**Background**

Drinks plants need stretch-wrapped pallets carried from the end of the packing lines to other conveyors without a driver. A small firm builds roller-top automatic guided vehicles for this work, each to order for one customer's site, about 24 a year. This brief covers the vehicle for one pallet.

**Goals**

- Carry 1,000 kg including the pallet, stacked to 1.7 m.
- Take a 1,200 x 1,000 mm ISO 6780 pallet from either side, short side leading, with its runners along the motion. The stations' rollers are 660 mm above the floor. The pallet travels 1,400 mm in a transfer.
- Have the pallet on board and secured within 20 s of docking.
- Travel at 0.9 m/s or more.
- Work an 8-hour shift on one charge.
- Let a standing person operate it, and let a service crew exchange a drive or the energy store on site.

**Constraints**

- Overall size without load: at most 2.0 m long, 1.9 m wide and 1.2 m high.
- It turns on the spot within a 2.6 m circle.
- Empty mass: at most 800 kg, for the crew's 1-tonne lifting gear.
- The floor is dry indoor concrete, flat within 10 mm over the vehicle's footprint.
- It recharges from two-pole contact plates that stand 25 mm above the floor, and must pass over them.
- Below 350 mm, the stations' legs stand 200 mm back from the end of their conveyors. Their infrared signal heads are 455 mm above the floor.
- People share the aisles. ISO 3691-4 applies, and fingers must be kept out of moving gaps.
- It is a middle-priced machine. At this volume, tooling for a single part is hard to recover.

The designer's answer:

**A tall pallet on a small base**

I start with the load. A full pallet has its centre about 1.5 m above the floor. With some 700 kg of vehicle centred near 0.4 m, the whole sits at about 1.05 m. I plan to stop at 1 m/s². With the casters 440 mm from the middle along the drive direction, and trailing inward by 45 mm, tipping right over needs 9.81 x 395 / 1,050 = 3.7 m/s². Friction is the tighter limit.

The turning circle settles the drive. A steered wheel at one end with a fixed axle at the other would pivot about that axle. With the axle 440 mm behind the middle, the far corners of a control cabinet sweep a circle of about 3.05 m, which fails. Two driven wheels on the centre line pivot about the middle, and the furthest point, the radio, sweeps 2.29 m. So I choose a differential drive, with a swivel caster near each corner.

**Who carries the pallet, and who grips**

If the drive wheels were fixed to the frame, a 10 mm dip could leave one hanging. I let the casters carry the payload and press the drive wheels down with springs. Each wheel has two springs of 7 mm wire, at 18.4 N/mm and 1,050 N, with 15 mm of travel each way. Four springs give 4.2 kN, and the drive modules' own weight adds about 0.5 kN.

Stopping 1,710 kg at 1 m/s² takes 1.71 kN, a friction of 0.36. With both wheels 10 mm down it rises to 0.43. That should hold on dry concrete, but it has to be tested.

Each caster is rated at 750 kg. If only two on a diagonal touch, each carries (9.8 + 2.3) / 2 = 6.05 kN, or 617 kg.

Each 200 mm wheel has a 30:1 planetary gearmotor with a brake, giving 65 Nm rated and 160 Nm peak at 100 rpm, or 1.05 m/s. The pair pulls 1,300 N rated. Starting at 0.3 m/s² takes 513 N, and rolling at an assumed 2 % takes 336 N. Two taper roller bearings, preloaded by a picked shim, hold the 42CrMo4 shaft, so the gearbox isn't left to carry the wheel. The 8 x 7 key sees about 85 MPa at peak torque.

The wheel carrier slides on two hardened 25 mm posts. One bush takes the tilting moment. The other floats by 1.5 mm and aligns itself, because a welded frame won't hold two posts parallel enough for two rigid bushes.

**A straight path down to the casters**

A base made from one 12.7 mm plate would weigh about 166 kg and still have no depth. I weld an eight-sided ring and two cross beams from 101.6 x 50.8 x 5 mm S355 tube, and cover them with thin sheet. The deck's four legs stand directly over the casters, so the payload crosses the ring only at its corners, through one thick plate above and another below, and doesn't bend its long sides.

On top of the legs, two flat-laid tubes bear the deck frames. The frames' bolts sit 164 mm outside the legs, so a quarter of the payload gives 402 Nm. At the weakest section, through the 40 mm bush seats, that is under 30 MPa. It stays under 60 MPa if one tube takes the whole pallet during a transfer.

**Nine rollers and one motor**

All stations share one height, so the deck needs no lift. Nine motorised rollers would need nine drives and their leads. One 400 W gearmotor with a brake turns the middle roller, and short 10B chains link it to its neighbours. At 65 Nm it pushes with 65 / 0.0445 = 1,460 N. A pallet needs about 790 N, taking 5 % rolling drag and 0.3 m/s².

The rollers are 88.9 x 3 mm tube. Seven lie under a centred pallet, 1.4 kN each, which bends a tube to about 14 MPa. The 18-tooth sprockets are 98 mm across, larger than the rollers, so the chains run beyond the pallet's edge in a closed case, and the far frame is taller to hold it. The guides leave 1,040 mm for the 1,000 mm pallet.

The inner rollers leave 70 mm between them, enough for a hand. A 3 mm plate with a rib under it closes each of these gaps, on posts that stand on the deck's tie angles. Under a knee's 1 kN it bends by about 3 mm, at 180 MPa. Four short plates close the outer gaps beyond the ends of the stops. All ten lie 17 mm below the pallet, so that a splintered runner clears their screws.

The fixed axles have flats that drop into slots. Once the guides, the plates between the rollers, the comb plate over the hubs and the keeper strip are off and its chains are undone, one roller comes out alone. The two just inside the stops need the stops' own filler plates off as well.

**Stopping a tonne without breaking the lift**

A blade at each open side rises 80 mm between the rollers. Its foot is 85 mm wide. The normal 158 mm pitch leaves only 70 mm between rollers, so I widen the outer pitch to 190 mm, which leaves 101 mm.

At 0.2 m/s a tonne carries 20 J. I slow it to 0.05 m/s over the last 100 mm, which leaves 1.25 J. I size the stop for 6 kN. Two 24.6 mm rods share it, 147 mm above their bushes, so each takes 441 Nm, about 300 MPa in hardened 42CrMo4. The foot floats round a shoulder screw on the self-locking actuator, which therefore only lifts. The blade keeps 3 mm to the outer roller and 5 mm to the filler plate beside it.

**Controls, energy and people**

Controls under the deck would put the screen below 0.5 m. I hang a 1,000 x 560 x 230 mm cabinet on the end that pallets don't cross. Two 270-degree scanners on opposite corners see all four sides. Their guards bolt through the skirt to the frame, and I allow for a 1 kN knock on each nose. There are three stop buttons, one on the cabinet and two at the far end. Photocells watch the pallet's edges, and an infrared head on each open side stands at 455 mm.

The 51.2 V, 100 Ah battery lies in the base opposite the cabinet and partly balances it. Two sprung brushes reach down to 20 mm above the floor, so a 25 mm plate presses them in by 5 mm.

All amplifiers sit on one aluminium plate that plugs into a single connector, so it draws out with no lead undone. Leads to the sprung drives run in an arch that flexes with the travel. The cabinet's power and signal leads go down to the base, and the deck's sensors share one I/O module.

**Making and fitting**

At 24 a year I keep to laser-cut and folded sheet, sawn tube and turned parts. Drives, casters, bushes, chains, battery and controls are bought.

The chassis is welded, drilled from a template and coated. Casters go on first, then the drive modules from below, the two bays and the skin. The deck is built on the bench and lowered on as one, and the cabinet comes last. For service the vehicle is jacked on four posts and a drive module drops out downward. The battery slides out through its hatch.

**Check against the brief**

- Payload of 1,000 kg: to be tested with a proof load. The sums above cover the rollers, the deck's two tubes and the casters, but not the chassis corners, whose stress has to be worked out first.
- Roller height: met, 660 mm.
- Transfer: met. One stop down, travel, creep and stop up take 3.2 + 6.5 + 2.0 + 3.2 = 14.9 s, plus short ramps, within the 20 s.
- Speed: met, 1.05 m/s against 0.9 m/s.
- Shift: not shown yet. 5.12 kWh at an estimated 480 W is 10.7 h, but only with a new battery run flat. With 80 % of that it is 8.5 h, too close to 8 h for an estimate. The draw has to be measured, and the usable capacity of an aged pack taken from its maker's data.
- Size: met, 1,773 x 1,683 x 1,075 mm over buttons, scanner guards and beacon, where 2,000 x 1,900 x 1,200 mm is allowed.
- Turning circle: met, 2.29 m of 2.6 m.
- Empty mass: I estimate 643 kg, and the wheel loads allow for about 710 kg. Both meet 800 kg; to be weighed.
- Floor: met for travel, 15 mm against 10 mm. Grip is to be tested.
- Charging plates: not met yet. On a level floor the collector's body clears them by 10 mm, but a 10 mm dip would take away the brushes' 5 mm of contact, so each plate is to be tested on site. The collector needs a longer stroke and a higher body, to follow plates from 15 to 35 mm above the wheels' level; its room in the drive bay has to be worked out. The model below doesn't have this collector yet, and it can't be released without it.
- Stations: met. The scanner guards stand 117 mm beyond the deck's edge, below 251 mm, inside the 200 mm set-back.
- Standing operation: to be tested. The screen's middle is 768 mm above the floor. Under the screen, the cabinet's stop button would be at only 572 mm, so it sits above it with a selector and a push button, 205 mm over the cabinet's middle: 695 + 205 = 900 mm.
- Exchange on site: to be tested. The battery weighs 43 kg, and the vehicle must be jacked high enough for a drive to drop out. So heavy a pack must slide onto a lift table, with the vehicle jacked until the tray is level with it. Two screws in its base run in the tray's slots and stop it after 190 mm, before it tips. Fixed studs would have to be lifted over the tray's edge; the screws are taken out from below once the table is in place, and the pack then slides its whole 420 + 18 = 438 mm.
- ISO 3691-4 and fingers: to be tested. The gaps at the stop blades' faces are about 5 mm or less. The plates between the rollers pass 47.9 mm from the rollers' axes, which leaves 47.9 - 44.4 = 3.5 mm at each roller. The scanners' fields and the safety functions' performance levels are still to be worked out.
- Price: not costed; the parts must be priced before release.

Two weak spots stay open. Traction doesn't grow with the payload, which is why I limit starts and stops. If the grip test fails, stops must be gentler and the scanners' fields longer. The long roller axles also bow, tilting their bearings by about 0.13 degrees under a seventh of the payload, and more while a pallet's edge crosses. Deep-groove bearings like these 6205 take only some 0.03 to 0.17 degrees. I have to work out the edge's load before release; if it tilts them further than their maker allows, the rollers need thicker axles or self-aligning bearings. Bearing life is to be tested.

design.py (build123d, millimetres) builds the pieces and their assembly, and ends with product, the parts list, where each made piece names the folder of its shop programs. Its other words: bodies: what moves as one, the first standing still; joins: how the copies of a body hold; joints: a tree, each at 0 in the pose drawn; stops: copies that meet at the end of a range; couples: gears, screws, belts and cables; rolls: how it runs on the floor; springs: their two ends; cables: drawn only; order: each copy with the way it comes from, and how far; show: about six seconds of the product at work; along: threaded on before the wire is fixed; carries: the load of its use; yearly: how many are made in a year; spec: the ratings, loads, sizes and flows of such a product; drives: what moves each axis; tools: tool points with their payload. Part 1 of 4:

FILE: design.py
"""Roller-top AGV for one pallet: a sprung differential-drive base, a chain-driven roller deck and a control cabinet."""

import math
from contextlib import contextmanager

from build123d import *

# The pallet is conveyed along x; the vehicle drives along y, with the cabinet at -y.

# Stock sheet and plate
T15, T19, T23, T3, T5, T6, T8, T10, T13 = 1.52, 1.9, 2.28, 3.04, 4.76, 6.35, 7.94, 9.53, 12.7
CLEAR = {3: 3.4, 4: 4.5, 5: 5.5, 6: 6.6, 8: 9, 10: 11, 12: 13.5}  # ISO 273 clearance holes
CLINCH = {4: 5.4, 6: 8.7}  # holes for self-clinching nuts
WELD_HOLE = {8: 10.5, 10: 12.5}  # holes for the collars of DIN 929 weld nuts
SKIN_HOLE = 6.6  # for M5 in skirts and covers; their threads are drilled from a template once the frame is welded
WASHERS = {8: (8.4, 16, 1.6), 10: (10.5, 20, 2)}  # ISO 7089

# Base
BASE_X, BASE_Y, BASE_TOP, CORNER_R = 700, 595, 300, 95  # half sizes over the skirt
CORNER_X, CORNER_Y = BASE_X - CORNER_R, BASE_Y - CORNER_R
RIM_OUT, RIM_LOW, RIM_TOP, LEDGE_IN = 25, 40, 120, 20
HATCH_X, SEAM = 260, 1  # half width of the two service hatches
LAMP_Z, LAMP_H, LAMP_ARC = 262, 15, 72
LAMP_BOARD, LAMP_BOARD_Z, LAMP_BOARD_SPOTS = (64, 30), 258, [(-27, 0), (27, 0)]

# Chassis
TUBE_H, TUBE_W, TUBE_WALL, TUBE_R, MITRE = 101.6, 50.8, 5, 7.5, 22.5
FRAME_X, FRAME_Y, FRAME_TOP = BASE_X - T19, BASE_Y - T19, BASE_TOP - T23
FRAME_LOW, FRAME_Z = FRAME_TOP - TUBE_H, FRAME_TOP - TUBE_H / 2
CORNER_FACE = (CORNER_R - T19) * math.cos(math.radians(45))  # from the corner's centre to the face of its tube
BEAM_Y, BEAM_L = 250, 2 * (FRAME_X - TUBE_W)
LEG_X, LEG_Y = 545, 440  # each deck leg stands over a caster
SIDE_SCREWS, END_SCREWS, HATCH_SCREWS = (-420, -140, 140, 420), (-520, -300, 300, 520), (-220, -75, 75, 220)
COVER_SIDE, COVER_END = (-400, 0, 400), (-380, 0, 380)
COVER_WAYS, GROMMET_D = [(-330, -90), (0, 0), (330, 440)], 50
LID_X, LID, LID_CUT = 520, (150, 530), (120, 400)  # over each drive module
CASTER_H, CASTER_D, CASTER_TRAIL, CASTER_PLATE, CASTER_HOLES = FRAME_LOW - T13, 150, 45, (135, 110, 8), (105, 80)
JACK_AT, JACK_D, JACK_WALL, JACK_LOW = (615, 265), 44.45, 4, 35  # a toe jack meets these posts before the rim
TRAY_X, TRAY_LOW, TRAY_IN, TRAY_OUT, TRAY_FLANGE = 226, 50, 110, 570, 30
TRAY_FLOOR = TRAY_LOW + T3
BATTERY, EAR_SPOTS = (442, 420, 133), [(x, z) for x in (-243, 243) for z in (85, 155)]
CATCH_AT, CATCH_D, BATTERY_DRAW = (160, 300), 14, 190  # two screw heads under the pack stop it before it tips; taken out from below, they let it slide onto a lift table
DOCK_Z, DOCK_BOSS, DOCK_SCREWS = TRAY_FLOOR + 105, (100, 24), 74  # the battery's blind-mate plug
BAY_PLATE, BAY_Y = (430, 400), -360
BAY_SCREWS = [(x, y) for x in (-203, 203) for y in (-185, -105)]  # within reach of the hatch
BAY_UNITS = {  # body size, and places on the plate
    "Wheel amplifier": ((100, 140, 42), [(-150, 90), (150, 90)]),
    "Deck amplifier": ((80, 140, 36), [(0, 90)]),
    "Contactor": ((50, 60, 70), [(180, -45), (115, -45), (120, -145)]),
    "Precharge resistor": ((28, 60, 24), [(60, -45)]),
    "Bus bar": ((60, 60, 25), [(-15, -45)]),
    "Signal hub": ((120, 60, 40), [(-140, -45)]),
    "Main fuse": ((40, 70, 25), [(175, -145)]),
    "Control fuse": ((44, 60, 25), [(69, -145)]),
    "Sounder": ((50, 50, 35), [(-15, -145)]),
}
LUG, LUG_T, POLE_X = 7, 4, 11  # POLE_X: each pole of the control fuse from its middle
BAY_PLUG, BAY_PLUG_Y, BAY_SOCKET_Y, BAY_FEET, PORT_PITCH = (352, 20, 50), 188, 212, 188, 20  # the drive plate plugs in as it slides home
BAY_PORTS = (
    "left lamp", "left data", "left scanner", "signal trunk", "control supply", "left motor", "left encoder", "battery data", "battery minus",
    "brake release", "right encoder", "deck motor", "right motor", "battery plus", "right scanner", "right data", "right lamp",
)
BOARD, BOARD_AT, BOARD_T, SPACER_H = (140, 80), (-120, -150), 1.6, 6
BOARD_SPOTS = [(x, y) for x in (-65, 65) for y in (-35, 35)]
COLLECTOR, COLLECTOR_AT, COLLECTOR_SCREWS, COLLECTOR_WAY = (160, 100, 18), (30, -140), (136, 30), 24
BRUSH, BRUSH_X, BRUSH_OUT, BRUSH_STROKE = (40, 80), 30, 15, 10  # a floor plate 25 high presses them in by 5, and passes 15 under the rim

# Drive modules
TRACK, WHEEL_D, WHEEL_W, SPRING_TRAVEL = 1000, 200, 70, 15
AXLE_Z = WHEEL_D / 2
POST_Y, POST_D, POST_LOW, POST_TOP, POST_THREAD = 150, 25, 53.5, 270, 56
BUSH_D, BUSH_L, BUSH_FLANGE, BUSH_FLANGE_T, BUSH_PCD = 40, 112, 50, 8, 51  # tandem plain linear bearing, square flange
BUSH_FLOAT, POST_HOLE = 1.5, 12.3  # one bush of each carrier floats and aligns itself, so the posts needn't be parallel
BUFFER_T, BRACKET_W, WING_W = 8, 70, 80
POST_GUSSET = (60, 110, 6)  # reach, height, and width at its toes
CLIP_Z, CLIP_GROOVE, CLIP_W, RING_T, POST_SHIM = 3, 23.9, 1.3, 2, 1  # DIN 471 circlip, DIN 988 rings
BUFFER_Z = POST_LOW + CLIP_Z + CLIP_W + RING_T
WING_Z = BUFFER_Z + BUFFER_T + SPRING_TRAVEL + BUSH_FLANGE_T
SPRING_WIRE, SPRING_D, SPRING_COILS, SPRING_FREE, SPRING_FITTED = 7, 58, 10, 182, 125
SEAT_Z = WING_Z - BUSH_FLANGE_T + BUSH_L + SPRING_TRAVEL + BUFFER_T
SEAT_SPIGOT, SEAT_FLANGE = WING_Z + T13 + SPRING_FITTED - SEAT_Z, 14
HUB_FACE, HOUSING_L, HOUSING_D, HOUSING_PCD, CAP_PILOT = 60, 90, 112, 92, 66  # HUB_FACE: inboard of the wheel's middle
GEARBOX_PCD, GEARBOX_RATIO, GEARBOX_L, MOTOR_L = 100, 30, 115, 170
TAPER_D, TAPER_BORE, TAPER_W, TAPER_SHIM = 62, 35, 18, 0.5  # 32007 taper roller bearing
TAPER_PRELOAD = 0.04  # the shim is picked this much thicker than its gap
SHAFT_START = 205  # inboard of the wheel's middle
# Turned pieces are lists of (diameter, end), from z = 0 on.
SHAFT_OUT = [(29.99, 65), (35.02, 85), (42, 119), (35.02, 138), (35, 170), (29.99, 238)]
SHAFT_KEYS = [(8, 50, middle, 30, 4) for middle in (31, 204)]  # DIN 6885: width, length, middle, shaft, depth; 85 MPa at peak torque
HOUSING_OUT, HOUSING_IN = [(HOUSING_D, HOUSING_L)], [(76.2, 4.3), (TAPER_D - 0.02, 78), (54, 85), (80.04, HOUSING_L)]
CAP_OUT, CAP_IN = [(CAP_PILOT, 12), (75, 16), (61.95, 20 - TAPER_SHIM)], [(52, 7), (44, 14), (55, 20 - TAPER_SHIM)]
POST_OUT = [(24.99, POST_TOP - POST_LOW - POST_THREAD - 4), (21.5, POST_TOP - POST_LOW - POST_THREAD), (24, POST_TOP - POST_LOW)]
SEAT_OUT, SEAT_IN = [(42, SEAT_SPIGOT), (62, SEAT_SPIGOT + SEAT_FLANGE)], [(24, SEAT_SPIGOT + SEAT_FLANGE)]
TAP_DEEP = {6: 18, 8: 20, 10: 24, 12: 26}  # thread length in blind holes

# Scanner guards, measured along the diagonal from the corner's centre
GUARD_BACK, GUARD_NOSE, GUARD_HALF, GUARD_R = 97, 282, 70, 30
GUARD_LOW, GUARD_WALL, GUARD_TOP, GUARD_CHEEK = 55, 140, 245, 143
GUARD_BOLTS, ROOF_SPOTS, SCANNER_CABLE_Z = [(-25, 220), (25, 220)], [(124, -40), (124, 40)], 150
LOWER_BOLTS = [(v, SCANNER_CABLE_Z) for v, _ in GUARD_BOLTS]  # into a lug under the frame
SCANNER_U, SCANNER_W, SCANNER_H, SCANNER_SCREWS, SCANNER_GROMMET = 222, 104, 95, 70, 22
LEVEL_Z = GUARD_LOW + T3 + 6  # the scanner's seat tilts 2 degrees each way on three points
PULL_SCREWS, PUSH_SCREWS = [(150, 0), (246, -59), (246, 59)], [(150, -13), (150, 13), (234, -59), (234, 59)]
STANDOFF_OUT, STANDOFF_BORE = [(24, GUARD_BACK - CORNER_FACE)], CLEAR[8]

# Deck
DECK_X, DECK_Y, DECK_LOW, DECK_TOP, FAR_TOP, DECK_FLANGE = 725, 630, 540, 660, 737, 44
WEB_Y, FLANGE_Y = DECK_Y - T5, 604
CHAIN_PITCH, TEETH, CHAIN_ROWS = 15.875, 18, (545, 568, 591)  # ISO 606 10B-1; drive row first
PITCH_R = CHAIN_PITCH / 2 / math.sin(math.pi / TEETH)
INNER_LINKS, OUTER_LINKS, DRIVE_LINKS = 10, 12, 13  # centre distances in pitches
CHAIN_SLACK = 0.3  # off each centre distance between rollers
INNER_SPAN, OUTER_SPAN, DRIVE_SPAN = INNER_LINKS * CHAIN_PITCH - CHAIN_SLACK, OUTER_LINKS * CHAIN_PITCH - CHAIN_SLACK, DRIVE_LINKS * CHAIN_PITCH
ROLLER_X = [-3 * INNER_SPAN - OUTER_SPAN, *(n * INNER_SPAN for n in range(-3, 4)), 3 * INNER_SPAN + OUTER_SPAN]
ROLLER_D, ROLLER_WALL, ROLLER_NEAR, ROLLER_FACE = 88.9, 3, -572, 1092
ROLLER_Z = DECK_TOP - ROLLER_D / 2
COLLAR, HUB_D, HUB_END, BEARING_IN, BEARING_W, BEARING_SEAT = 3, 66, 616, 7, 15, 51.98  # 6205-2RS
HUB_L = HUB_END - ROLLER_NEAR - ROLLER_FACE
END_OUT, END_IN = [(88, COLLAR), (82.6, 28)], [(56, 4), (BEARING_SEAT, BEARING_IN + BEARING_W), (44, 28)]
HUB_OUT, HUB_IN = [(HUB_D, HUB_L - COLLAR), (88, HUB_L), (82.6, HUB_L + 14)], [*END_IN[:2], (44, HUB_L + 14)]
AXLE_BAR, AXLE_SEAT, AXLE_EDGE = 25.4, 24.99, 0.3  # the outer rings turn and are pressed in; the inner ones slide on the axle
RAIL_Y, AXLE_PROUD, AXLE_FLATS, FLAT_L, AXLE_SLOT = DECK_FLANGE - DECK_Y, 3, 20, 8.5, 20.2  # the axles' flats lie in slots
AXLE_END, SLOT_OVER, ROLLER_TILT = RAIL_Y - AXLE_PROUD, 16, 15
AXLE_L = DECK_Y + AXLE_PROUD - AXLE_END
NEAR_SEAT, FAR_SEAT = ROLLER_NEAR - COLLAR + BEARING_IN - AXLE_END, DECK_Y + AXLE_PROUD - HUB_END + BEARING_IN  # from each end of the axle to its bearing
AXLE_OUT = [(AXLE_SEAT, NEAR_SEAT + BEARING_W + 3), (AXLE_BAR, AXLE_L - FAR_SEAT - BEARING_W - 3), (AXLE_SEAT, AXLE_L)]
SLEEVE_D, SLEEVE_WALL = 31.75, 3
NEAR_SLEEVE, FAR_SLEEVE = (round(seat - AXLE_PROUD - T5 - 0.6, 1) for seat in (NEAR_SEAT, FAR_SEAT))
KEEPER_LOW, KEEPER_H = ROLLER_Z + SLEEVE_D / 2 + 0.3, 22
KEEPER_SCREWS = [(s * k * INNER_SPAN, KEEPER_LOW + KEEPER_H / 2) for s in (-1, 1) for k in (0.5, 2.5, 3.8)]
TIE_D, TIE_X, TIE_Z = 19.05, 706, 565
DRIVE_Z = ROLLER_Z - DRIVE_SPAN
DRIVE_HUB_Y, DRIVE_HUB_OUT, DRIVE_HUB_IN = 530, [(HUB_D, 38)], [(25.02, 38)]
DRIVE_KEYWAY = (8, 15.8)  # width, and depth from the axis
GUIDE_Y, GUIDE_Z, GUIDE_D, GUIDE_WALL, GUIDE_X, GUIDE_R, FLARE, FLARE_L = 520, 735, 31.75, 5.5, 540, 100, 7.5, 122
GUARD_SCREWS, GUARD_LIP, LIP_X = (-680, -340, 0, 340, 680), 675, 590
COMB_Y, COMB_SLOT, COMB_Z, CHAIN_TRAY_SCREW = 528, HUB_D + 4, 554, 560
COMB_SCREWS = [(s * k * INNER_SPAN, COMB_Z) for s in (-1, 1) for k in (0.5, 2.5, 3.6)]
APRON_L, APRON_H, APRON_GAP, TRAY_END_Y, TIE_NOTCH = 129, 52, 0.3, 22, TIE_D + 3
NIP_T, NIP_L = 7.938, ROLLER_NEAR + ROLLER_FACE + COLLAR - AXLE_END
NIP_AIM = math.degrees(math.atan2(ROLLER_X[-1] - TIE_X, ROLLER_Z - TIE_Z))  # from upright, toward the outer roller's axis
BRACKET_Y, BRACKET_TOP, BRACKET_R = 620, 830, 9
ARM_L = BRACKET_Y - T6 - GUIDE_Y - GUIDE_D
ARM_OUT, ARM_HOLE = [(18, ARM_L), (12, ARM_L + 5)], 12.2
EYE_Z, NEAR_EYE_X, FAR_EYE_X, EYE_W, EYE_SCREWS = 770, 500, 607, 66, 12
FAR_BRACKET_X, FAR_BRACKET_TOP, REAR_STOP_Z = 646, 870, 835
FAR_BOLTS = [(FAR_BRACKET_X + s * 18, 700) for s in (-1, 1)]

# Pedestal
CROSS_LOW = DECK_LOW - TUBE_W
FOOT_D, FOOT_BOLTS, FOOT_HOLE, LEG_D, LEG_WALL = 165, 90, 13.5, 76.2, 4  # the holes take up the error of two weldments
LEG_L = CROSS_LOW - BASE_TOP - T13
FRAME_BOLTS, GUSSET_LAP, GUSSET_DEEP = 25, 95, 60
ANGLE_Y, ANGLE_L, ANGLE_BOLT_Z = 515, 2 * LEG_X - TUBE_H, 510
STRIP_L, STRIP_W = ANGLE_L - 20, 58
MOTOR_BOLTS, IO_SCREWS, DECK_GEAR_BOLTS = (-100, -72, 72, 100), (-125, 125), 60
PANEL_X, PANEL_Y, PANEL_LOW, PANEL_TOP, PANEL_SCREWS, PANEL_SCREW_Z = LEG_X + TUBE_H / 2, 520, 326, 523, (-450, -150, 150, 450), 515
LINK_Y, LINK_Z, LINK_SCREWS = 170, 455, 15
REAR_X, REAR_LOW, REAR_SCREWS, REAR_SCREW_Z = 490, 305, (-400, -130, 130, 400), 565
HOOD_X, HOOD_LOW, HOOD_DEEP = 60, 343, 109  # round the drive chain
CHAIN_COVER, CHAIN_COVER_Z, CHAIN_WINDOW, CHAIN_COVER_SCREWS = (290, 226), 439, (250, 200), (272, 180)
RELEASE_AT, ISOLATOR_AT, ISOLATOR_D, ISOLATOR_SCREWS = (430, 440), (330, 440), 58, (55, 55)
STOP_X, STOP_Y, STOP_LOW, STOP_TOP, STOP_STROKE, ROD_Y = 618, 450, 612, 715, 80, 300
STOP_FOOT = DECK_LOW + BUSH_FLANGE_T + STOP_STROKE
ROD_D, ROD_L = 24.6, STOP_STROKE + BUSH_L  # 0.46 of play lets two rods run half a degree out of parallel
BUSH_SEAT = (1 + 37 / 64) * 25.4  # an inch drill, in line through the bearer, so that both its walls bear a stop's bush
FILLER_X, FILLER_Z, FILLER_SPOTS = (509, 605), 650, [(LEG_X + 15, y) for y in (-150, 150)]
GAP_Z, GAP_EDGE, GAP_RIB, GAP_POST_Y = 640, 41.2, (12, 30), 490  # plates between the rollers; GAP_EDGE: from a roller's axis, level
GAP_X, END_POSTS = [(k + 0.5) * INNER_SPAN for k in range(-3, 3)], [(x, s * GAP_POST_Y) for x in (535, 575) for s in (-1, 1)]
ACTUATOR_SPOTS = [(x, y) for x in (-32, 32) for y in (-20, 20)]
SHOULDER_D, SHOULDER_L, SHOULDER_THREAD, SHOULDER_HEAD = 10, 10, (8, 13), (16, 7, 5)  # ISO 7379; the head's diameter, height and key
FLOAT_HOLE = 13.5  # a stop's foot floats round the shoulder screw on its actuator's rod, which so takes no side load

# Cabinet; places on its doors and walls are measured from its middle
CAB_X, CAB_H, CAB_D, CAB_BACK, CAB_Z, CAB_LIP = 500, 560, 230, -770, 695, 25
DOOR_D, DOOR_GAP, GASKET_T, FOAM_T = 18, 2, 3, 4.5  # the foam is squeezed by a third
BOX_D = CAB_D - DOOR_D - GASKET_T
DOOR_W, DOOR_H, DOOR_X = CAB_X - DOOR_GAP, CAB_H - 2 * DOOR_GAP, (CAB_X + DOOR_GAP) / 2
SEAM_HALF = CAB_H / 2 - CAB_LIP - 3
HINGE_X, HINGE_Y, HINGE_Z, DOOR_SWING = CAB_X + 6, -BOX_D - GASKET_T / 2, (-190, 190), 120
UPRIGHT_TOP, UPRIGHT_POST, UPRIGHT_FOOT = 930, 70, 95
UPRIGHT_BOLTS = [(x, z) for x in (525, 575) for z in (572, 630)]
CAB_BOLTS = [(458, -225), (458, 195)]
PANEL_HOLE, LEGEND_T = 22.3, 1  # IEC 60947-5-1
LEFT_CONTROLS, METER_AT, METER_CUT = [(-343, 165), (-240, 165), (-137, 165)], (-240, 55), (76, 46)
RIGHT_CONTROLS, LOCKS = [(DOOR_X + k * 53, 205) for k in (-1, 0, 1)], [(62, -215), (62, 215)]
SCREEN_AT, WELL, HMI_CUT, HMI_SCREWS = (DOOR_X, 73), (215, 158, 34), (176, 120), (188, 134)
LOCK_BACK = BOX_D - CAB_D - T15 - 0.1
RAMP, RAMP_L = 15, 16  # the tongue's lead-in
BEACON_AT = (-345, -95)
FAN_AT, VENT_AT, FILTER_W, FILTER_CUT = (-100, 125), (-100, -135), 150, 125  # the vent is in the right wall
PLUG_AT, PLUG_CUT, PLUG_SCREWS, DECK_GLANDS, RADIO_GLAND_AT = (-138, -246), (44, 20), 29, [(-36, -150), (-36, -182)], (-115, 110)
RADIO_AT, RADIO_D, RADIO_SCREW_Z, RADIO_SCREWS = (590, -115, 252), 160, (165, 228), 22
PLATE, PLATE_OFF, PLATE_SPOTS = (880, 500), 12, [(x, z) for x in (-420, 420) for z in (-230, 230)]
DIN_L, DIN_ROWS, DIN_SCREWS, DUCT_PITCH = 800, (135, -135), (-380, 0, 380), 20  # EN 60715 rail, 35 x 7.5
DIN_UNITS = {  # width, height, depth; place along the rail; rail
    "PLC": ((110, 100, 75), -320, 0),
    "IO module": ((70, 100, 75), -220, 0),
    "Safety controller": ((90, 100, 112), -130, 0),
    "Network switch": ((46, 110, 90), -52, 0),
    "Navigation computer": ((180, 124, 60), 71, 0),
    "Gyro": ((60, 60, 40), 201, 0),
    "Terminal strip": ((160, 56, 50), -300, 1),
    "Breakers": ((72, 84, 70), -174, 1),
    "Converter": ((86, 124, 120), -85, 1),
    "Relay bank": ((96, 80, 70), 16, 1),
}
CLAMP_W = 10  # an end clamp on each side of every unit
DIN_CLAMPS = sorted({(x + s * (size[0] + CLAMP_W) / 2, row) for size, x, row in DIN_UNITS.values() for s in (-1, 1)})

# Load
PALLET = (1200, 1000, 130)  # ISO 6780
LOAD, LOAD_LAYERS, FILM_DROP, PAYLOAD_KG, TRANSFER = (1060, 940, 1540), 7, 22, 1000, 1400
ROLL_SPEED, CREEP_SPEED, CREEP = 200, 50, PALLET[0] / 2 - NEAR_EYE_X  # mm/s; the pallet creeps over the last of its way

SUB = Mode.SUBTRACT
AXES = {"x": (1, 0, 0), "y": (0, 1, 0), "z": (0, 0, 1)}
SIGNS = (-1, 1)


# ---------------------------------------------------------------- features
def across(axis, at):
    """The plane across an axis; it is drawn on as (y, z), (x, z) or (x, y)."""
    return {"x": Plane.YZ.offset(at), "y": Plane.XZ.offset(-at), "z": Plane.XY.offset(at)}[axis]


def pull(sketch, axis, start, end, mode=Mode.ADD):
    """Extrudes a sketch along an axis."""
    extrude(across(axis, min(start, end)) * sketch, abs(end - start), dir=AXES[axis], mode=mode)


def rods(axis, start, end, d, spots=((0, 0),), mode=Mode.ADD):
    """Round bosses along an axis."""
    with BuildSketch() as rounds:
        with Locations(*spots):
            Circle(d / 2)
    pull(rounds.sketch, axis, start, end, mode)


def holes(axis, start, end, d, spots=((0, 0),)):
    rods(axis, start, end, d, spots, SUB)


def pipe(d, wall, length):
    with BuildSketch() as ring:
        Circle(d / 2)
        Circle(d / 2 - wall, mode=SUB)
    pull(ring.sketch, "z", 0, length)


def block(x0, x1, y0, y1, z0, z1, mode=Mode.ADD):
    with Locations(((x0 + x1) / 2, (y0 + y1) / 2, (z0 + z1) / 2)):
        Box(abs(x1 - x0), abs(y1 - y0), abs(z1 - z0), mode=mode)


def oblong(w, h, r=0, spots=((0, 0),)):
    with BuildSketch() as sketch:
        with Locations(*spots):
            RectangleRounded(w, h, r) if r else Rectangle(w, h)
    return sketch.sketch


def shape(points, radii=()):
    """A polygon whose corners have the given radii."""
    with BuildSketch() as sketch:
        with BuildLine():
            Polyline(*points, close=True)
        make_face()
        for point, r in zip(points, radii):
            if r:
                fillet(sketch.vertices().sort_by_distance((*point, 0))[0], r)
    return sketch.sketch


def hexagon(flats):
    with BuildSketch() as sketch:
        RegularPolygon(flats / 2, 6, major_radius=False)
    return sketch.sketch


def folded(path, t, r=None):
    """Section of a sheet that lies on the left of the path, bent to the inner radius r (one thickness)."""
    r, points = r or t, [Vector(*p) for p in path]
    runs = [(b - a).normalized() for a, b in zip(points, points[1:])]
    lefts = [Vector(-run.Y, run.X) for run in runs]
    other = [p + (a + b) * (t / (1 + a.dot(b))) for p, a, b in zip(points, lefts[:1] + lefts, lefts + lefts[-1:])]
    radii = [r + t if a.cross(b).Z > 0 else r for a, b in zip(runs, runs[1:])]
    return shape([(p.X, p.Y) for p in points + other[::-1]], [0, *radii, 0, 0, *[2 * r + t - v for v in radii[::-1]]])


def channel(half, depth, t, r=None):
    """Section of a channel that stands on its back."""
    return folded([(-half, depth), (-half, 0), (half, 0), (half, depth)], t, r)


def contour(steps, inside=False, edge=0.5):
    """(radius, z) along a stepped outside or bore, with a lead-in chamfer on every outer edge."""
    sign, points, start = -1 if inside else 1, [], 0
    for k, (d, end) in enumerate(steps):
        before = sign * (d - steps[k - 1][0]) / 2 if k else 2 * edge
        after = sign * (d - steps[k + 1][0]) / 2 if k + 1 < len(steps) else 2 * edge
        points += [(d / 2 - sign * min(edge, before), start), (d / 2, start + min(edge, before))] if before > 0.1 else [(d / 2, start)]
        points += [(d / 2, end - min(edge, after)), (d / 2 - sign * min(edge, after), end)] if after > 0.1 else [(d / 2, end)]
        start = end
    return [p for k, p in enumerate(points) if not k or math.dist(p, points[k - 1]) > 1e-6]


def section(outside, inside=None, edge=0.5):
    """Half section of a turned piece."""
    back = contour(inside, True, edge)[::-1] if inside else [(0, outside[-1][1]), (0, 0)]
    return Plane.XZ * shape(contour(outside, False, edge) + back)


def tap_drill(size):
    """Core drill of a blind thread, and its depth."""
    pitch = {6: 1, 8: 1.25, 10: 1.5, 12: 1.75}[size]
    return {6: 5, 8: 6.8, 10: 8.5, 12: 10.2}[size], TAP_DEEP[size] + math.ceil(3 * pitch)


def tapped(size, face, into, spots=((0, 0),)):
    """Blind threads along z."""
    core, deep = tap_drill(size)
    holes("z", face, face + into * TAP_DEEP[size], size, spots)
    holes("z", face, face + into * deep, core, spots)


def circle_of(pcd, count, first=0):
    return [(pcd / 2 * math.cos(a), pcd / 2 * math.sin(a)) for a in (math.radians(first + 360 * k / count) for k in range(count))]


def corners(w, h, at=(0, 0)):
    return [(at[0] + i * w / 2, at[1] + j * h / 2) for i in SIGNS for j in SIGNS]


def shifted(spots, du, dv=0):
    return [(u + du, v + dv) for u, v in spots]


def both_sides(spots):
    return [(s * u, v) for s in SIGNS for u, v in spots]


# ---------------------------------------------------------------- chassis
def box_tube(w, h):
    with BuildSketch() as sketch:
        RectangleRounded(w, h, TUBE_R)
        RectangleRounded(w - 2 * TUBE_WALL, h - 2 * TUBE_WALL, TUBE_R - TUBE_WALL, mode=SUB)
    return sketch.sketch


def ring_tube(half):
    """One side of the eight-sided frame, mitred, with its outer face toward -y."""
    back = TUBE_W * math.tan(math.radians(MITRE))
    pull(box_tube(TUBE_W, TUBE_H), "x", -half, half)
    pull(shape([(-half - back, -1.5 * TUBE_W), (half + back, -1.5 * TUBE_W), (half - 2 * back, 1.5 * TUBE_W), (2 * back - half, 1.5 * TUBE_W)]), "z", -TUBE_H, TUBE_H, Mode.INTERSECT)


def face_holes(d, spots):
    holes("y", -TUBE_W / 2, TUBE_WALL - TUBE_W / 2, d, spots)


def top_holes(d, along):
    holes("z", TUBE_H / 2 - TUBE_WALL, TUBE_H / 2, d, [(x, 0) for x in along])


def make_side_rail():
    with BuildPart() as rail:
        ring_tube(CORNER_Y)
        face_holes(5, [(x, 0) for x in SIDE_SCREWS])
        top_holes(5, COVER_SIDE)
    return rail.part


def make_end_rail():
    with BuildPart() as rail:
        ring_tube(CORNER_X)
        face_holes(5, [(x, 0) for x in END_SCREWS + HATCH_SCREWS])
        top_holes(5, COVER_END)
    return rail.part


def make_corner_rail():
    """Takes a scanner guard or a lamp board."""
    with BuildPart() as rail:
        ring_tube(CORNER_FACE)
        face_holes(WELD_HOLE[8], shifted(GUARD_BOLTS, 0, -FRAME_Z))
        face_holes(3, shifted(LAMP_BOARD_SPOTS, 0, LAMP_BOARD_Z - FRAME_Z))
    return rail.part


def make_cross_beam():
    with BuildPart() as beam:
        pull(box_tube(TUBE_W, TUBE_H), "x", -BEAM_L / 2, BEAM_L / 2)
        top_holes(5, (*COVER_END, -LID_X, LID_X))
    return beam.part


def make_caster_plate():
    """Welded under rails and beam; caster plate 135 x 110, holes 105 x 80."""
    with BuildPart() as plate:
        with BuildSketch():
            Polygon((-90, -200), (135, -200), (135, 60), (60, 135), (-90, 135), align=None)
        extrude(amount=T13 / 2, both=True)
        holes("z", -T13, T13, 10, corners(*CASTER_HOLES))
        holes("z", -T13, T13, 60)
        pull(oblong(120, 70, 20, [(0, -110)]), "z", -T13, T13, SUB)
    return plate.part


def make_jack_post():
    """Welded under a caster plate: the vehicle is jacked up on these, and towed by a strap round them."""
    with BuildPart() as post:
        pipe(JACK_D, JACK_WALL, CASTER_H - JACK_LOW)
    return post.part


def make_scanner_lug():
    """Welded under a corner rail, it takes the guard's lower bolts."""
    low = SCANNER_CABLE_Z - 24
    with BuildPart() as lug:
        extrude(shape([(-40, low), (40, low), (40, FRAME_LOW), (-40, FRAME_LOW)], [8, 8]), T10, dir=AXES["z"])
        holes("z", 0, T10, 8, LOWER_BOLTS)
        holes("z", 0, T10, 26, [(0, SCANNER_CABLE_Z)])
    return lug.part


def make_deck_pad():
    """Welded into a corner of the frame, flush with its top."""
    x, y, back = FRAME_X - TUBE_W - LEG_X, FRAME_Y - TUBE_W - LEG_Y, BEAM_Y + TUBE_W / 2 - LEG_Y
    cut = 2 * CORNER_FACE * math.cos(math.radians(45)) - TUBE_W * (2 - math.sqrt(2))
    with BuildPart() as pad:
        with BuildSketch():
            Polygon((-80, back), (x, back), (x, y - cut), (x - cut, y), (-80, y), align=None)
        extrude(amount=T13 / 2, both=True)
        holes("z", -T13, T13, 10, corners(FOOT_BOLTS, FOOT_BOLTS))
        holes("z", -T13, T13, 60)
        pull(oblong(130, 56, 20, [(10, -116)]), "z", -T13, T13, SUB)
    return pad.part


def make_post_bracket():
    """Holds both ends of a suspension post; welded in a jig on dummy posts, which sets the wheel's toe."""
    web, top = BEAM_Y - TUBE_W / 2 - POST_Y, POST_TOP + POST_SHIM - POST_LOW + T10
    with BuildPart() as bracket:
        pull(folded([(-25, -T10), (web, -T10), (web, top), (-25, top)], T10, 16), "x", -BRACKET_W / 2, BRACKET_W / 2)
        holes("z", -T10, top, POST_HOLE)
    return bracket.part


def make_post_gusset():
    """Welded behind a post bracket and under the caster plate, it takes the wheel's pull into the frame."""
    reach, high, toe = POST_GUSSET
    with BuildPart() as gusset:
        with BuildSketch():
            Polygon((0, 0), (0, -high), (toe, -high), (reach, -toe), (reach, 0), align=None)
        extrude(amount=T6 / 2, both=True)
    return gusset.part


BAY_PLUG_SCREWS, BAY_SOCKET_SCREWS = both_sides([(BAY_FEET, BAY_PLUG_Y)]), both_sides([(BAY_FEET, BAY_SOCKET_Y)])


def make_bay_tray():
    """Hangs under the frame: the battery at the far end, the drives at the cabinet end."""
    top, ear = FRAME_LOW - TRAY_LOW, TRAY_X + TRAY_FLANGE
    with BuildPart() as tray:
        pull(folded([(-ear, top - T3), (-TRAY_X, top - T3), (-TRAY_X, 0), (TRAY_X, 0), (TRAY_X, top - T3), (ear, top - T3)], T3), "y", TRAY_IN, TRAY_OUT - 2 * T3)
        pull(folded([(TRAY_X, TRAY_OUT - 20), (TRAY_X, TRAY_OUT - T3), (ear, TRAY_OUT - T3)], T3), "z", 15, top - 15)
        pull(folded([(-ear, TRAY_OUT - T3), (-TRAY_X, TRAY_OUT - T3), (-TRAY_X, TRAY_OUT - 20)], T3), "z", 15, top - 15)
        holes("y", TRAY_OUT - T3, TRAY_OUT, CLINCH[6], shifted(EAR_SPOTS, 0, -TRAY_LOW))
        x, y = -COLLECTOR_AT[0], -BAY_Y - COLLECTOR_AT[1]
        holes("z", 0, T3, CLINCH[6], [(u, -BAY_Y - v) for u, v in BAY_SCREWS + BAY_SOCKET_SCREWS])
        pull(oblong(CATCH_D + 6, BATTERY_DRAW + CATCH_D + 4, 4, both_sides([(CATCH_AT[0], CATCH_AT[1] + BATTERY_DRAW / 2 - 2)])), "z", 0, T3, SUB)
        pull(oblong(COLLECTOR[0] + 10, 200, 6, [(x, y - COLLECTOR[1] / 2 + 95)]), "z", 0, T3, SUB)  # the collector slides out with its plate
    return tray.part


def make_socket_plate():
    """Closes the battery's tray and carries its socket."""
    with BuildPart() as plate:
        extrude(oblong(2 * TRAY_X, 64, 3), T5)
        pull(oblong(DOCK_BOSS[0] + 2, DOCK_BOSS[1] + 2, 8), "z", 0, T5, SUB)
        holes("z", 0, T5, 4, both_sides([(DOCK_SCREWS, 0)]))
    return plate.part


def lugs(size):
    return [(0, s * (size[1] / 2 + LUG)) for s in SIGNS]


def make_drive_plate():
    """Carries the amplifiers and spreads their heat. No lead ties it in: it is drawn out through the hatch for service."""
    with BuildPart() as plate:
        with BuildSketch():
            RectangleRounded(*BAY_PLATE, 8)
        extrude(amount=T6)
        holes("z", 0, T6, CLEAR[6], BAY_SCREWS)
        holes("z", 0, T6, 4, corners(*COLLECTOR_SCREWS, COLLECTOR_AT) + BAY_PLUG_SCREWS)
        holes("z", 0, T6, 4, [spot for size, places in BAY_UNITS.values() for at in places for spot in shifted(lugs(size), *at)])
        holes("z", 0, T6, 3, shifted(BOARD_SPOTS, *BOARD_AT))
        holes("z", 0, T6, COLLECTOR_WAY, [COLLECTOR_AT])
    return plate.part


def make_switch_board():
    """Switches the corner lamps, the sounder and, behind the safety relays, the three brakes."""
    with BuildPart() as board:
        with BuildSketch():
            Rectangle(*BOARD)
        extrude(amount=BOARD_T)
        holes("z", 0, BOARD_T, 3.2, BOARD_SPOTS)
    return board.part


def make_lamp_board():
    with BuildPart() as board:
        with BuildSketch():
            Rectangle(*LAMP_BOARD)
        extrude(amount=BOARD_T)
        holes("z", 0, BOARD_T, 3.2, LAMP_BOARD_SPOTS)
    return board.part


# ---------------------------------------------------------------- drive module
def make_hub_plate():
    end, mid = POST_Y + WING_W / 2, WING_Z + T13 / 2 - AXLE_Z
    half = [(60, -58), (end, mid - 24), (end, mid + 24), (60, 58)]
    with BuildPart() as plate:
        extrude(shape(half + [(-u, v) for u, v in half[::-1]], [10] * 8), T13, dir=AXES["z"])
        holes("z", 0, T13, CAP_PILOT + 0.4)
        holes("z", 0, T13, CLEAR[8], circle_of(HOUSING_PCD, 6))
    return plate.part


def make_wing():
    """Carries a bush and its spring."""
    back = T13 - HUB_FACE
    with BuildPart() as wing:
        extrude(shape([(back, -WING_W / 2), (36, -WING_W / 2), (36, WING_W / 2), (back, WING_W / 2)], [0, 10, 10]), T13, dir=AXES["z"])
        holes("z", 0, T13, BUSH_D + 0.02)
        holes("z", 0, T13, 5, circle_of(BUSH_PCD, 4, 45))
    return wing.part


def make_hub_housing():
    """Both taper roller bearings sit in one bore; the far face takes the gearbox's 80 pilot."""
    with BuildPart() as housing:
        revolve(section(HOUSING_OUT, HOUSING_IN), Axis.Z)
        tapped(8, 0, 1, circle_of(HOUSING_PCD, 6))
        tapped(6, HOUSING_L, -1, circle_of(GEARBOX_PCD, 4, 45))
    return housing.part


def make_bearing_cap():
    """Holds the lip seal and pilots the housing; a shim under it preloads the bearings, so that the shaft can't tilt and lean on the gearbox."""
    with BuildPart() as cap:
        revolve(section(CAP_OUT, CAP_IN), Axis.Z)
    return cap.part


def key_outline(width, length, at=0):
    with BuildSketch() as sketch:
        with Locations((0, at)):
            SlotOverall(length, width, rotation=90)
    return sketch.sketch


def make_wheel_shaft():
    with BuildPart() as shaft:
        revolve(section(SHAFT_OUT), Axis.Z)
        tapped(12, SHAFT_OUT[-1][1], -1)
        for width, length, middle, d, deep in SHAFT_KEYS:
            pull(key_outline(width, length, middle), "y", d / 2 - deep, d, SUB)
    return shaft.part


def make_end_washer():
    with BuildPart() as washer:
        with BuildSketch():
            Circle(21)
            Circle(CLEAR[12] / 2, mode=SUB)
        extrude(amount=T6)
    return washer.part


def make_post():
    """Hardened where the bearing runs; M24 x 1.5 for the spring seat. Its circlip keeps the spring loaded on the bench."""
    with BuildPart() as post:
        revolve(section(POST_OUT, edge=1), Axis.Z)
        revolve(Plane.XZ * oblong(2, CLIP_W, spots=[(CLIP_GROOVE / 2 + 1, CLIP_Z + CLIP_W / 2)]), Axis.Z, mode=SUB)
        tapped(12, 0, 1)
        tapped(12, POST_OUT[-1][1], -1)
    return post.part


def make_spring_seat():
    """Screwed down with a hook spanner, it sets the wheel's load."""
    r, z = SEAT_OUT[1][0] / 2, SEAT_SPIGOT + SEAT_FLANGE / 2
    with BuildPart() as seat:
        revolve(section(SEAT_OUT, SEAT_IN), Axis.Z)
        for s in SIGNS:
            holes("x", s * r, s * (r - 8), 6.2, [(0, z)])
    return seat.part


def make_wheel_spring():
    with BuildPart() as spring:
        pipe(SPRING_D, SPRING_WIRE, SPRING_FITTED)
    return spring.part


def make_buffer():
    with BuildPart() as buffer:
        with BuildSketch():
            Circle(BUSH_D / 2 + 1)
            Circle(POST_D / 2 + 0.5, mode=SUB)
        extrude(amount=BUFFER_T)
    return buffer.part


# ---------------------------------------------------------------- skin of the base
def side_path(out):
    """Round the right side of the base, from hatch to hatch."""
    return [(HATCH_X + SEAM, -BASE_Y - out), (BASE_X + out, -BASE_Y - out), (BASE_X + out, BASE_Y + out), (HATCH_X + SEAM, BASE_Y + out)]


def corner_window(side, arc, z0, z1):
    """A window in the skirt's round corner."""
    centre = (CORNER_X, side * CORNER_Y, 0)
    window = Plane.XZ * oblong(10, z1 - z0, spots=[(CORNER_R, (z0 + z1) / 2)])
    revolve(Pos(centre) * Rot(0, 0, side * 45 - arc / 2) * window, Axis(centre, AXES["z"]), arc, mode=SUB)


def make_skirt():
    with BuildPart() as skirt:
        pull(folded(side_path(0), T19, CORNER_R - T19), "z", RIM_TOP, FRAME_TOP)
        corner_window(1, LAMP_ARC, LAMP_Z - LAMP_H / 2 - 0.3, LAMP_Z + LAMP_H / 2 + 0.3)
        for _, z in (GUARD_BOLTS[0], LOWER_BOLTS[0]):
            corner_window(-1, 52, z - 15, z + 15)  # for the guard's stand-offs and the scanner's cables
        holes("x", FRAME_X, BASE_X, SKIN_HOLE, [(y, FRAME_Z) for y in SIDE_SCREWS])
        holes("y", -BASE_Y, BASE_Y, SKIN_HOLE, [(x, FRAME_Z) for x in END_SCREWS if x > 0])
    return skirt.part


def make_ledge():
    with BuildPart() as ledge:
        pull(folded(side_path(RIM_OUT), RIM_OUT + LEDGE_IN, CORNER_R - LEDGE_IN), "z", RIM_TOP - T19, RIM_TOP)
    return ledge.part


def make_rim():
    with BuildPart() as rim:
        pull(folded(side_path(RIM_OUT), T19, CORNER_R + RIM_OUT - T19), "z", RIM_LOW, RIM_TOP - T19)
    return rim.part


def make_hatch():
    """Skirt, ledge and rim in one fold, in front of each bay."""
    with BuildPart() as hatch:
        pull(folded([(RIM_OUT, RIM_LOW), (RIM_OUT, RIM_TOP), (0, RIM_TOP), (0, FRAME_TOP)], T19), "x", -HATCH_X, HATCH_X)
        holes("y", -T19, 0, SKIN_HOLE, [(x, FRAME_Z) for x in HATCH_SCREWS])
    return hatch.part


COVER_SPOTS = both_sides([(FRAME_X - TUBE_W / 2, y) for y in COVER_SIDE]) + [(x, s * y) for x in COVER_END for s in SIGNS for y in (BEAM_Y, FRAME_Y - TUBE_W / 2)]
FOOT_SPOTS = [spot for at in corners(2 * LEG_X, 2 * LEG_Y) for spot in corners(FOOT_BOLTS, FOOT_BOLTS, at)]


def make_top_cover():
    with BuildPart() as cover:
        with BuildSketch():
            RectangleRounded(2 * BASE_X, 2 * BASE_Y, CORNER_R)
        extrude(amount=T23)
        holes("z", 0, T23, SKIN_HOLE, COVER_SPOTS + corners(2 * LID_X, 2 * BEAM_Y))
        holes("z", 0, T23, FOOT_HOLE, FOOT_SPOTS)
        holes("z", 0, T23, GROMMET_D, COVER_WAYS)
        pull(oblong(*LID_CUT, 12, both_sides([(LID_X, 0)])), "z", 0, T23, SUB)
    return cover.part


def make_service_lid():
    """Opens on the posts' top bolts and the spring seats, and lets a stop's actuator drop clear."""
    with BuildPart() as lid:
        extrude(oblong(*LID, 12), T23)
        holes("z", 0, T23, SKIN_HOLE, [(0, s * BEAM_Y) for s in SIGNS])
    return lid.part


def make_lamp_lens():
    """Stands through the skirt's slot; its ears are glued on behind."""
    inside = CORNER_R - T19
    half = inside * math.sin(math.radians(LAMP_ARC / 2)) - 0.4
    with BuildPart() as lens:
        with BuildSketch():
            Circle(CORNER_R + 3)
            Rectangle(3 * CORNER_R, 2 * half, mode=Mode.INTERSECT)
            Circle(inside)
            Circle(inside - 4, mode=SUB)
            with Locations((CORNER_FACE + 2, 0)):
                Rectangle(CORNER_R, 2 * half + 12, align=(Align.MIN, Align.CENTER), mode=Mode.INTERSECT)
        extrude(amount=LAMP_H)
    return lens.part


def nose(back, less=0):
    u, v, r = GUARD_NOSE - less, GUARD_HALF - less, GUARD_R - less
    return shape([(back, -v), (u, -v), (u, v), (back, v)], [0, r, r])


def make_scanner_wall():
    """Low round the nose; its cheeks stay in the scanner's blind quarter."""
    with BuildPart() as wall:
        pull(folded([(GUARD_BACK, -GUARD_HALF), (GUARD_NOSE, -GUARD_HALF), (GUARD_NOSE, GUARD_HALF), (GUARD_BACK, GUARD_HALF)], T3, GUARD_R - T3), "z", GUARD_LOW, GUARD_TOP)
        pull(shape([(GUARD_CHEEK + 15, GUARD_WALL), (GUARD_NOSE, GUARD_WALL), (GUARD_NOSE, GUARD_TOP), (GUARD_CHEEK, GUARD_TOP)]), "y", -GUARD_HALF, GUARD_HALF, SUB)
        block(GUARD_BACK, GUARD_BACK + 6, -GUARD_HALF, GUARD_HALF, GUARD_LOW, RIM_TOP + 2, SUB)
    return wall.part


def make_scanner_floor():
    with BuildPart() as floor:
        extrude(nose(CORNER_R + RIM_OUT + 4, T3 + 0.2), T3, dir=AXES["z"])
        holes("z", 0, T3, 5, PULL_SCREWS)
    return floor.part


def make_scanner_seat():
    """Screws that push and screws that pull level it from above, and lock it."""
    with BuildPart() as seat:
        extrude(nose(PULL_SCREWS[0][0] - 9, T3 + 1.5), T3, dir=AXES["z"])
        holes("z", 0, T3, CLEAR[5], corners(SCANNER_SCREWS, SCANNER_SCREWS, (SCANNER_U, 0)) + PULL_SCREWS)
        holes("z", 0, T3, 5, PUSH_SCREWS)
    return seat.part


def make_scanner_back():
    half = GUARD_HALF - T3 - 0.2
    with BuildPart() as back:
        pull(folded([(GUARD_CHEEK - 3, GUARD_TOP), (GUARD_BACK, GUARD_TOP), (GUARD_BACK, RIM_TOP + 2)], T5), "y", -half, half)
        holes("x", GUARD_BACK, GUARD_BACK + T5, CLEAR[8], GUARD_BOLTS + LOWER_BOLTS)
        holes("x", GUARD_BACK, GUARD_BACK + T5, SCANNER_GROMMET, [(0, SCANNER_CABLE_Z)])
        holes("z", GUARD_TOP - T5, GUARD_TOP, 4, ROOF_SPOTS)
    return back.part


def make_scanner_roof():
    with BuildPart() as roof:
        extrude(nose(GUARD_BACK), T3, dir=AXES["z"])
        holes("z", 0, T3, CLEAR[4], ROOF_SPOTS)
    return roof.part


def make_scanner_standoff():
    with BuildPart() as standoff:
        revolve(section(STANDOFF_OUT), Axis.Z)
        holes("z", 0, STANDOFF_OUT[0][1], STANDOFF_BORE)
    return standoff.part


# ---------------------------------------------------------------- pedestal
def make_foot():
    with BuildPart() as foot:
        with BuildSketch():
            Circle(FOOT_D / 2)
            Circle(10, mode=SUB)  # vents the leg
        extrude(amount=T13)
        holes("z", 0, T13, FOOT_HOLE, corners(FOOT_BOLTS, FOOT_BOLTS))
    return foot.part


def make_leg():
    with BuildPart() as leg:
        pipe(LEG_D, LEG_WALL, LEG_L)
    return leg.part


def make_bearer():
    """Carries both deck frames and a load stop; its outer side is +x."""
    top, low = (TUBE_W / 2 - TUBE_WALL, TUBE_W / 2), (-TUBE_W / 2, TUBE_WALL - TUBE_W / 2)
    guides, bolts = [(0, s * ROD_Y) for s in SIGNS], corners(2 * FRAME_BOLTS, 2 * FLANGE_Y)
    with BuildPart() as bearer:
        pull(box_tube(TUBE_H, TUBE_W), "y", T3 - DECK_Y, DECK_Y - T3)
        holes("z", low[0], top[1], BUSH_SEAT, guides)
        holes("z", *top, 5, [spot for at in guides for spot in shifted(circle_of(BUSH_PCD, 4, 45), *at)])
        holes("z", low[0], top[1], 20)
        holes("z", *low, 5, ACTUATOR_SPOTS)
        holes("z", *top, CLEAR[10], bolts)
        holes("z", *top, 5, [(0, s * CHAIN_TRAY_SCREW) for s in SIGNS])
        holes("z", *top, 8, shifted(FILLER_SPOTS + END_POSTS, -LEG_X))
        holes("z", *low, 20, bolts)
        holes("x", TUBE_H / 2 - TUBE_WALL, TUBE_H / 2, 5, [(y, PANEL_SCREW_Z - CROSS_LOW - TUBE_W / 2) for y in PANEL_SCREWS])
    return bearer.part


def make_bearer_cap():
    with BuildPart() as cap:
        with BuildSketch():
            RectangleRounded(TUBE_H - 3, TUBE_W - 3, TUBE_R)
        extrude(amount=T3)
    return cap.part


def make_frame_gusset():
    """Welded on a bearer's side, it backs the far frame against a pallet that the lip steers in."""
    under, top = DECK_LOW - 2, FAR_TOP - 2 * T5
    low, lap, back = under - GUSSET_DEEP, DECK_Y - GUSSET_LAP, DECK_Y + GUSSET_DEEP
    points = [(lap, CROSS_LOW + 2), (DECK_Y, low), (back, low), (back, under), (DECK_Y + 12, top), (DECK_Y, top), (DECK_Y, under), (lap, under)]
    with BuildPart() as gusset:
        extrude(shape(points, [4, 0, 30, 30, 4, 0, 6, 4]), T8, dir=AXES["z"])
    return gusset.part


def make_tie_angle():
    """Takes the motor plate or the deck's I/O module, and the posts of the gap fillers."""
    with BuildPart() as angle:
        pull(shape([(0, 0), (TUBE_W, 0), (TUBE_W, T6), (T6, T6), (T6, TUBE_W), (0, TUBE_W)]), "x", -ANGLE_L / 2, ANGLE_L / 2)
        holes("y", 0, T6, WELD_HOLE[8], [(x, DECK_LOW - ANGLE_BOLT_Z) for x in MOTOR_BOLTS])
        holes("y", 0, T6, 5, [(x, DECK_LOW - ANGLE_BOLT_Z) for x in IO_SCREWS])
        holes("z", 0, T6, 8, [(x, ANGLE_Y - GAP_POST_Y) for x in GAP_X])
    return angle.part


def make_tie_strip():
    """Stitch welded between the toes of the motor's angle, it boxes it against the drive chain's twist; its ends stay open."""
    with BuildPart() as strip:
        extrude(oblong(STRIP_L, STRIP_W), T23)
    return strip.part

def make_side_panel():
    with BuildPart() as panel:
        pull(folded([(-105, -PANEL_Y), (T19, -PANEL_Y), (T19, PANEL_Y), (-105, PANEL_Y)], T19), "z", PANEL_LOW, CROSS_LOW - 3)
        block(0, T19, 2 * T19 - PANEL_Y, PANEL_Y - 2 * T19, PANEL_LOW, PANEL_TOP)
        holes("x", 0, T19, CLEAR[5], [(y, PANEL_SCREW_Z) for y in PANEL_SCREWS])
        holes("x", 0, T19, CLEAR[4], [(-LINK_Y + s * LINK_SCREWS, LINK_Z) for s in SIGNS])
    return panel.part


def make_link_hood():
    """Shades the optical link from the hall's lights."""
    with BuildPart() as hood:
        pull(folded([(34, 38), (0, 38), (0, -30)], T3), "y", -140, 32)
        block(0, T3, -140, -32, -30, 10, SUB)
        holes("x", 0, T3, CLEAR[4], [(s * LINK_SCREWS, 0) for s in SIGNS])
    return hood.part


def make_drive_guard():
    """Closes the far end, and stays on with its isolator and socket; the drive chain is served through its window."""
    with BuildPart() as guard:
        pull(folded([(REAR_X, -40), (REAR_X, T3), (-REAR_X, T3), (-REAR_X, -40)], T3), "z", REAR_LOW + 2 * T3, CROSS_LOW - 3)
        pull(folded([(-50, REAR_LOW), (T3, REAR_LOW), (T3, REAR_SCREW_Z + 14)], T3), "x", 2 * T3 - REAR_X, REAR_X - 2 * T3)
        holes("y", 0, T3, CLEAR[6], [(x, REAR_SCREW_Z) for x in REAR_SCREWS])
        pull(oblong(*CHAIN_WINDOW, 4, [(0, CHAIN_COVER_Z)]), "y", 0, T3, SUB)
        holes("y", 0, T3, 5, corners(*CHAIN_COVER_SCREWS, (0, CHAIN_COVER_Z)))
        holes("y", 0, T3, PANEL_HOLE, [RELEASE_AT])
        holes("y", 0, T3, ISOLATOR_D + 1, [ISOLATOR_AT])
        holes("y", 0, T3, CLEAR[4], corners(*ISOLATOR_SCREWS, ISOLATOR_AT))
    return guard.part


def make_chain_cover():
    """Opens on the drive chain and the motor plate's bolts."""
    with BuildPart() as cover:
        extrude(oblong(*CHAIN_COVER, 8), T19)
        holes("z", 0, T19, CLEAR[5], corners(*CHAIN_COVER_SCREWS))
    return cover.part


def make_chain_hood():
    """Two of them, welded on the chain cover, close round the drive chain."""
    with BuildPart() as hood:
        pull(folded([(0.5, 0), (HOOD_X, 0), (HOOD_X, DECK_LOW - 3 - HOOD_LOW)], T19), "y", -HOOD_DEEP / 2, HOOD_DEEP / 2)
    return hood.part


def make_motor_plate():
    """Its slots set the drive chain's tension."""
    top = ANGLE_BOLT_Z - DRIVE_Z
    with BuildPart() as plate:
        with BuildSketch():
            add(shape([(-60, -60), (60, -60), (116, top - 30), (116, top + 22), (-116, top + 22), (-116, top - 30)], [10] * 6))
            with Locations(*[(x, top) for x in MOTOR_BOLTS]):
                SlotCenterToCenter(14, CLEAR[8], rotation=90, mode=SUB)
            Circle(25.2, mode=SUB)
        extrude(amount=T6, dir=AXES["z"])
        holes("z", 0, T6, CLEAR[8], corners(DECK_GEAR_BOLTS, DECK_GEAR_BOLTS))
    return plate.part


def make_drive_hub():
    """Keyed to the deck gearmotor, DIN 6885 8 x 7."""
    with BuildPart() as hub:
        revolve(section(DRIVE_HUB_OUT, DRIVE_HUB_IN), Axis.Z)
        block(0, DRIVE_KEYWAY[1], -DRIVE_KEYWAY[0] / 2, DRIVE_KEYWAY[0] / 2, 0, DRIVE_HUB_OUT[0][1], SUB)
    return hub.part


def make_stop_blade():
    """Its flat faces keep 3 to the outer roller and 5 to the filler over the whole stroke."""
    with BuildPart() as blade:
        extrude(oblong(2 * STOP_Y, STOP_TOP - STOP_LOW, 4), T8)
    return blade.part


def make_stop_foot():
    """Stitch welded to the blade from both sides, it backs it out to its ends, moves under the filler and takes the pallet's push into the rods."""
    face, half, tip = STOP_X - T8 - LEG_X, ROD_Y + 40, STOP_Y - 8
    side = [(face, tip), (face - 12, tip), (-20, half)]
    with BuildPart() as foot:
        extrude(shape(side + [(x, -y) for x, y in side[::-1]], [0, 8, 8, 8, 8]), T8, dir=AXES["z"])
        holes("z", 0, T8, CLEAR[12], [(0, s * ROD_Y) for s in SIGNS])
        holes("z", 0, T8, FLOAT_HOLE)
        holes("z", 0, T8, 20, shifted(FILLER_SPOTS, -LEG_X))
    return foot.part


def make_stop_filler():
    """Closes the deck over the stop's foot, to 4 from the roller; its ends stand on the bearer."""
    (inner, outer), top, end = FILLER_X, FILLER_Z + T3, STOP_Y + 2 * T3
    with BuildPart() as filler:
        pull(folded([(outer, STOP_FOOT + T8 + 2), (outer, top), (inner, top)], T3), "y", -STOP_Y, STOP_Y)
        pull(folded([(end, DECK_LOW), (end, top), (-end, top), (-end, DECK_LOW)], T3), "x", inner + 16, outer - 2 * T3)
        holes("z", FILLER_Z, top, CLEAR[8], FILLER_SPOTS)
    return filler.part


def make_stop_guard():
    """Welded on the bearer, it closes the stop from below; its edge stands square to the outer roller, 3 from it."""
    knee, axis = Vector(STOP_X + 8, STOP_LOW - STOP_STROKE - 6), Vector(ROLLER_X[-1], ROLLER_Z)
    edge = axis + (knee - axis).normalized() * (ROLLER_D / 2 + 3)
    with BuildPart() as guard:
        pull(folded([(PANEL_X, knee.Y), (knee.X, knee.Y), (edge.X, edge.Y)], T19), "y", -STOP_Y - 5, STOP_Y + 5)
    return guard.part


def make_stop_rod():
    with BuildPart() as rod:
        revolve(section([(ROD_D, ROD_L)], edge=1), Axis.Z)
        tapped(12, 0, 1)
        tapped(12, ROD_L, -1)
    return rod.part


# ---------------------------------------------------------------- roller deck
DECK_BOLTS = both_sides([(LEG_X + s * FRAME_BOLTS, 0) for s in SIGNS])
FAR_WEB_NUTS = [(x, REAR_SCREW_Z) for x in REAR_SCREWS] + both_sides(FAR_BOLTS)


def deck_channel(top):
    """A deck frame, its web at y = 0 and its flanges toward +y."""
    pull(folded([(DECK_FLANGE, top - DECK_LOW), (0, top - DECK_LOW), (0, 0), (DECK_FLANGE, 0)], T5), "x", -DECK_X, DECK_X)
    web_holes(CLEAR[10], both_sides([(TIE_X, TIE_Z)]))
    holes("z", 0, T5, WELD_HOLE[10], shifted(DECK_BOLTS, 0, DECK_Y - FLANGE_Y))


def web_holes(d, spots):
    holes("y", 0, T5, d, shifted(spots, 0, -DECK_LOW))


def axle_slots(low, top):
    """A slot for each axle's flats, its floor as round as the axle; heights are measured from low."""
    with BuildSketch() as slot:
        Circle(AXLE_SEAT / 2)
        Rectangle(AXLE_SEAT, top - ROLLER_Z, align=(Align.CENTER, Align.MIN))
        Rectangle(AXLE_SLOT, 2 * (top - ROLLER_Z), mode=Mode.INTERSECT)
    with BuildSketch() as slots:
        with Locations(*[(x, ROLLER_Z - low) for x in ROLLER_X]):
            add(slot.sketch)
    return slots.sketch


def make_near_frame():
    with BuildPart() as frame:
        deck_channel(DECK_TOP)
        web_holes(WELD_HOLE[10], both_sides(UPRIGHT_BOLTS))
        pull(oblong(AXLE_SLOT + 1, 2 * AXLE_PROUD + 3, spots=[(x, DECK_FLANGE) for x in ROLLER_X]), "z", ROLLER_Z - DECK_LOW, DECK_TOP - DECK_LOW, SUB)  # the axles' way in
    return frame.part


def make_axle_rail():
    """Stitch welded across the near frame's mouth: the axles drop into its slots, and its end holes clock the nip guards."""
    with BuildPart() as rail:
        with BuildSketch():
            with Locations((0, DECK_LOW)):
                Rectangle(2 * DECK_X, DECK_TOP - DECK_LOW, align=(Align.CENTER, Align.MIN))
            add(axle_slots(0, DECK_TOP + 1), mode=SUB)
            with Locations(*[Pos(s * TIE_X, TIE_Z) * Rot(0, 0, -s * NIP_AIM) * Pos(0, NIP_T / 2) for s in SIGNS]):
                Rectangle(TIE_D + 0.4, TIE_D + NIP_T + 0.4, mode=SUB)
        extrude(amount=T5)
        holes("z", 0, T5, 5, KEEPER_SCREWS)
    return rail.part


def make_axle_keeper():
    """Shuts the rail's slots."""
    with BuildPart() as keeper:
        extrude(oblong(2 * ROLLER_X[-1] + SLEEVE_D, KEEPER_H, 3, [(0, KEEPER_LOW + KEEPER_H / 2)]), T3)
        holes("z", 0, T3, CLEAR[5], KEEPER_SCREWS)
    return keeper.part


def make_far_frame():
    """Taller: the chains run inside it."""
    with BuildPart() as frame:
        deck_channel(FAR_TOP)
        pull(axle_slots(DECK_LOW, ROLLER_Z + SLOT_OVER), "y", 0, T5, SUB)  # tall enough for an axle to come in tilted
        web_holes(CLINCH[6], FAR_WEB_NUTS)
        holes("z", FAR_TOP - DECK_LOW - T5, FAR_TOP - DECK_LOW, CLINCH[6], [(x, DECK_Y - FLANGE_Y) for x in GUARD_SCREWS])
    return frame.part
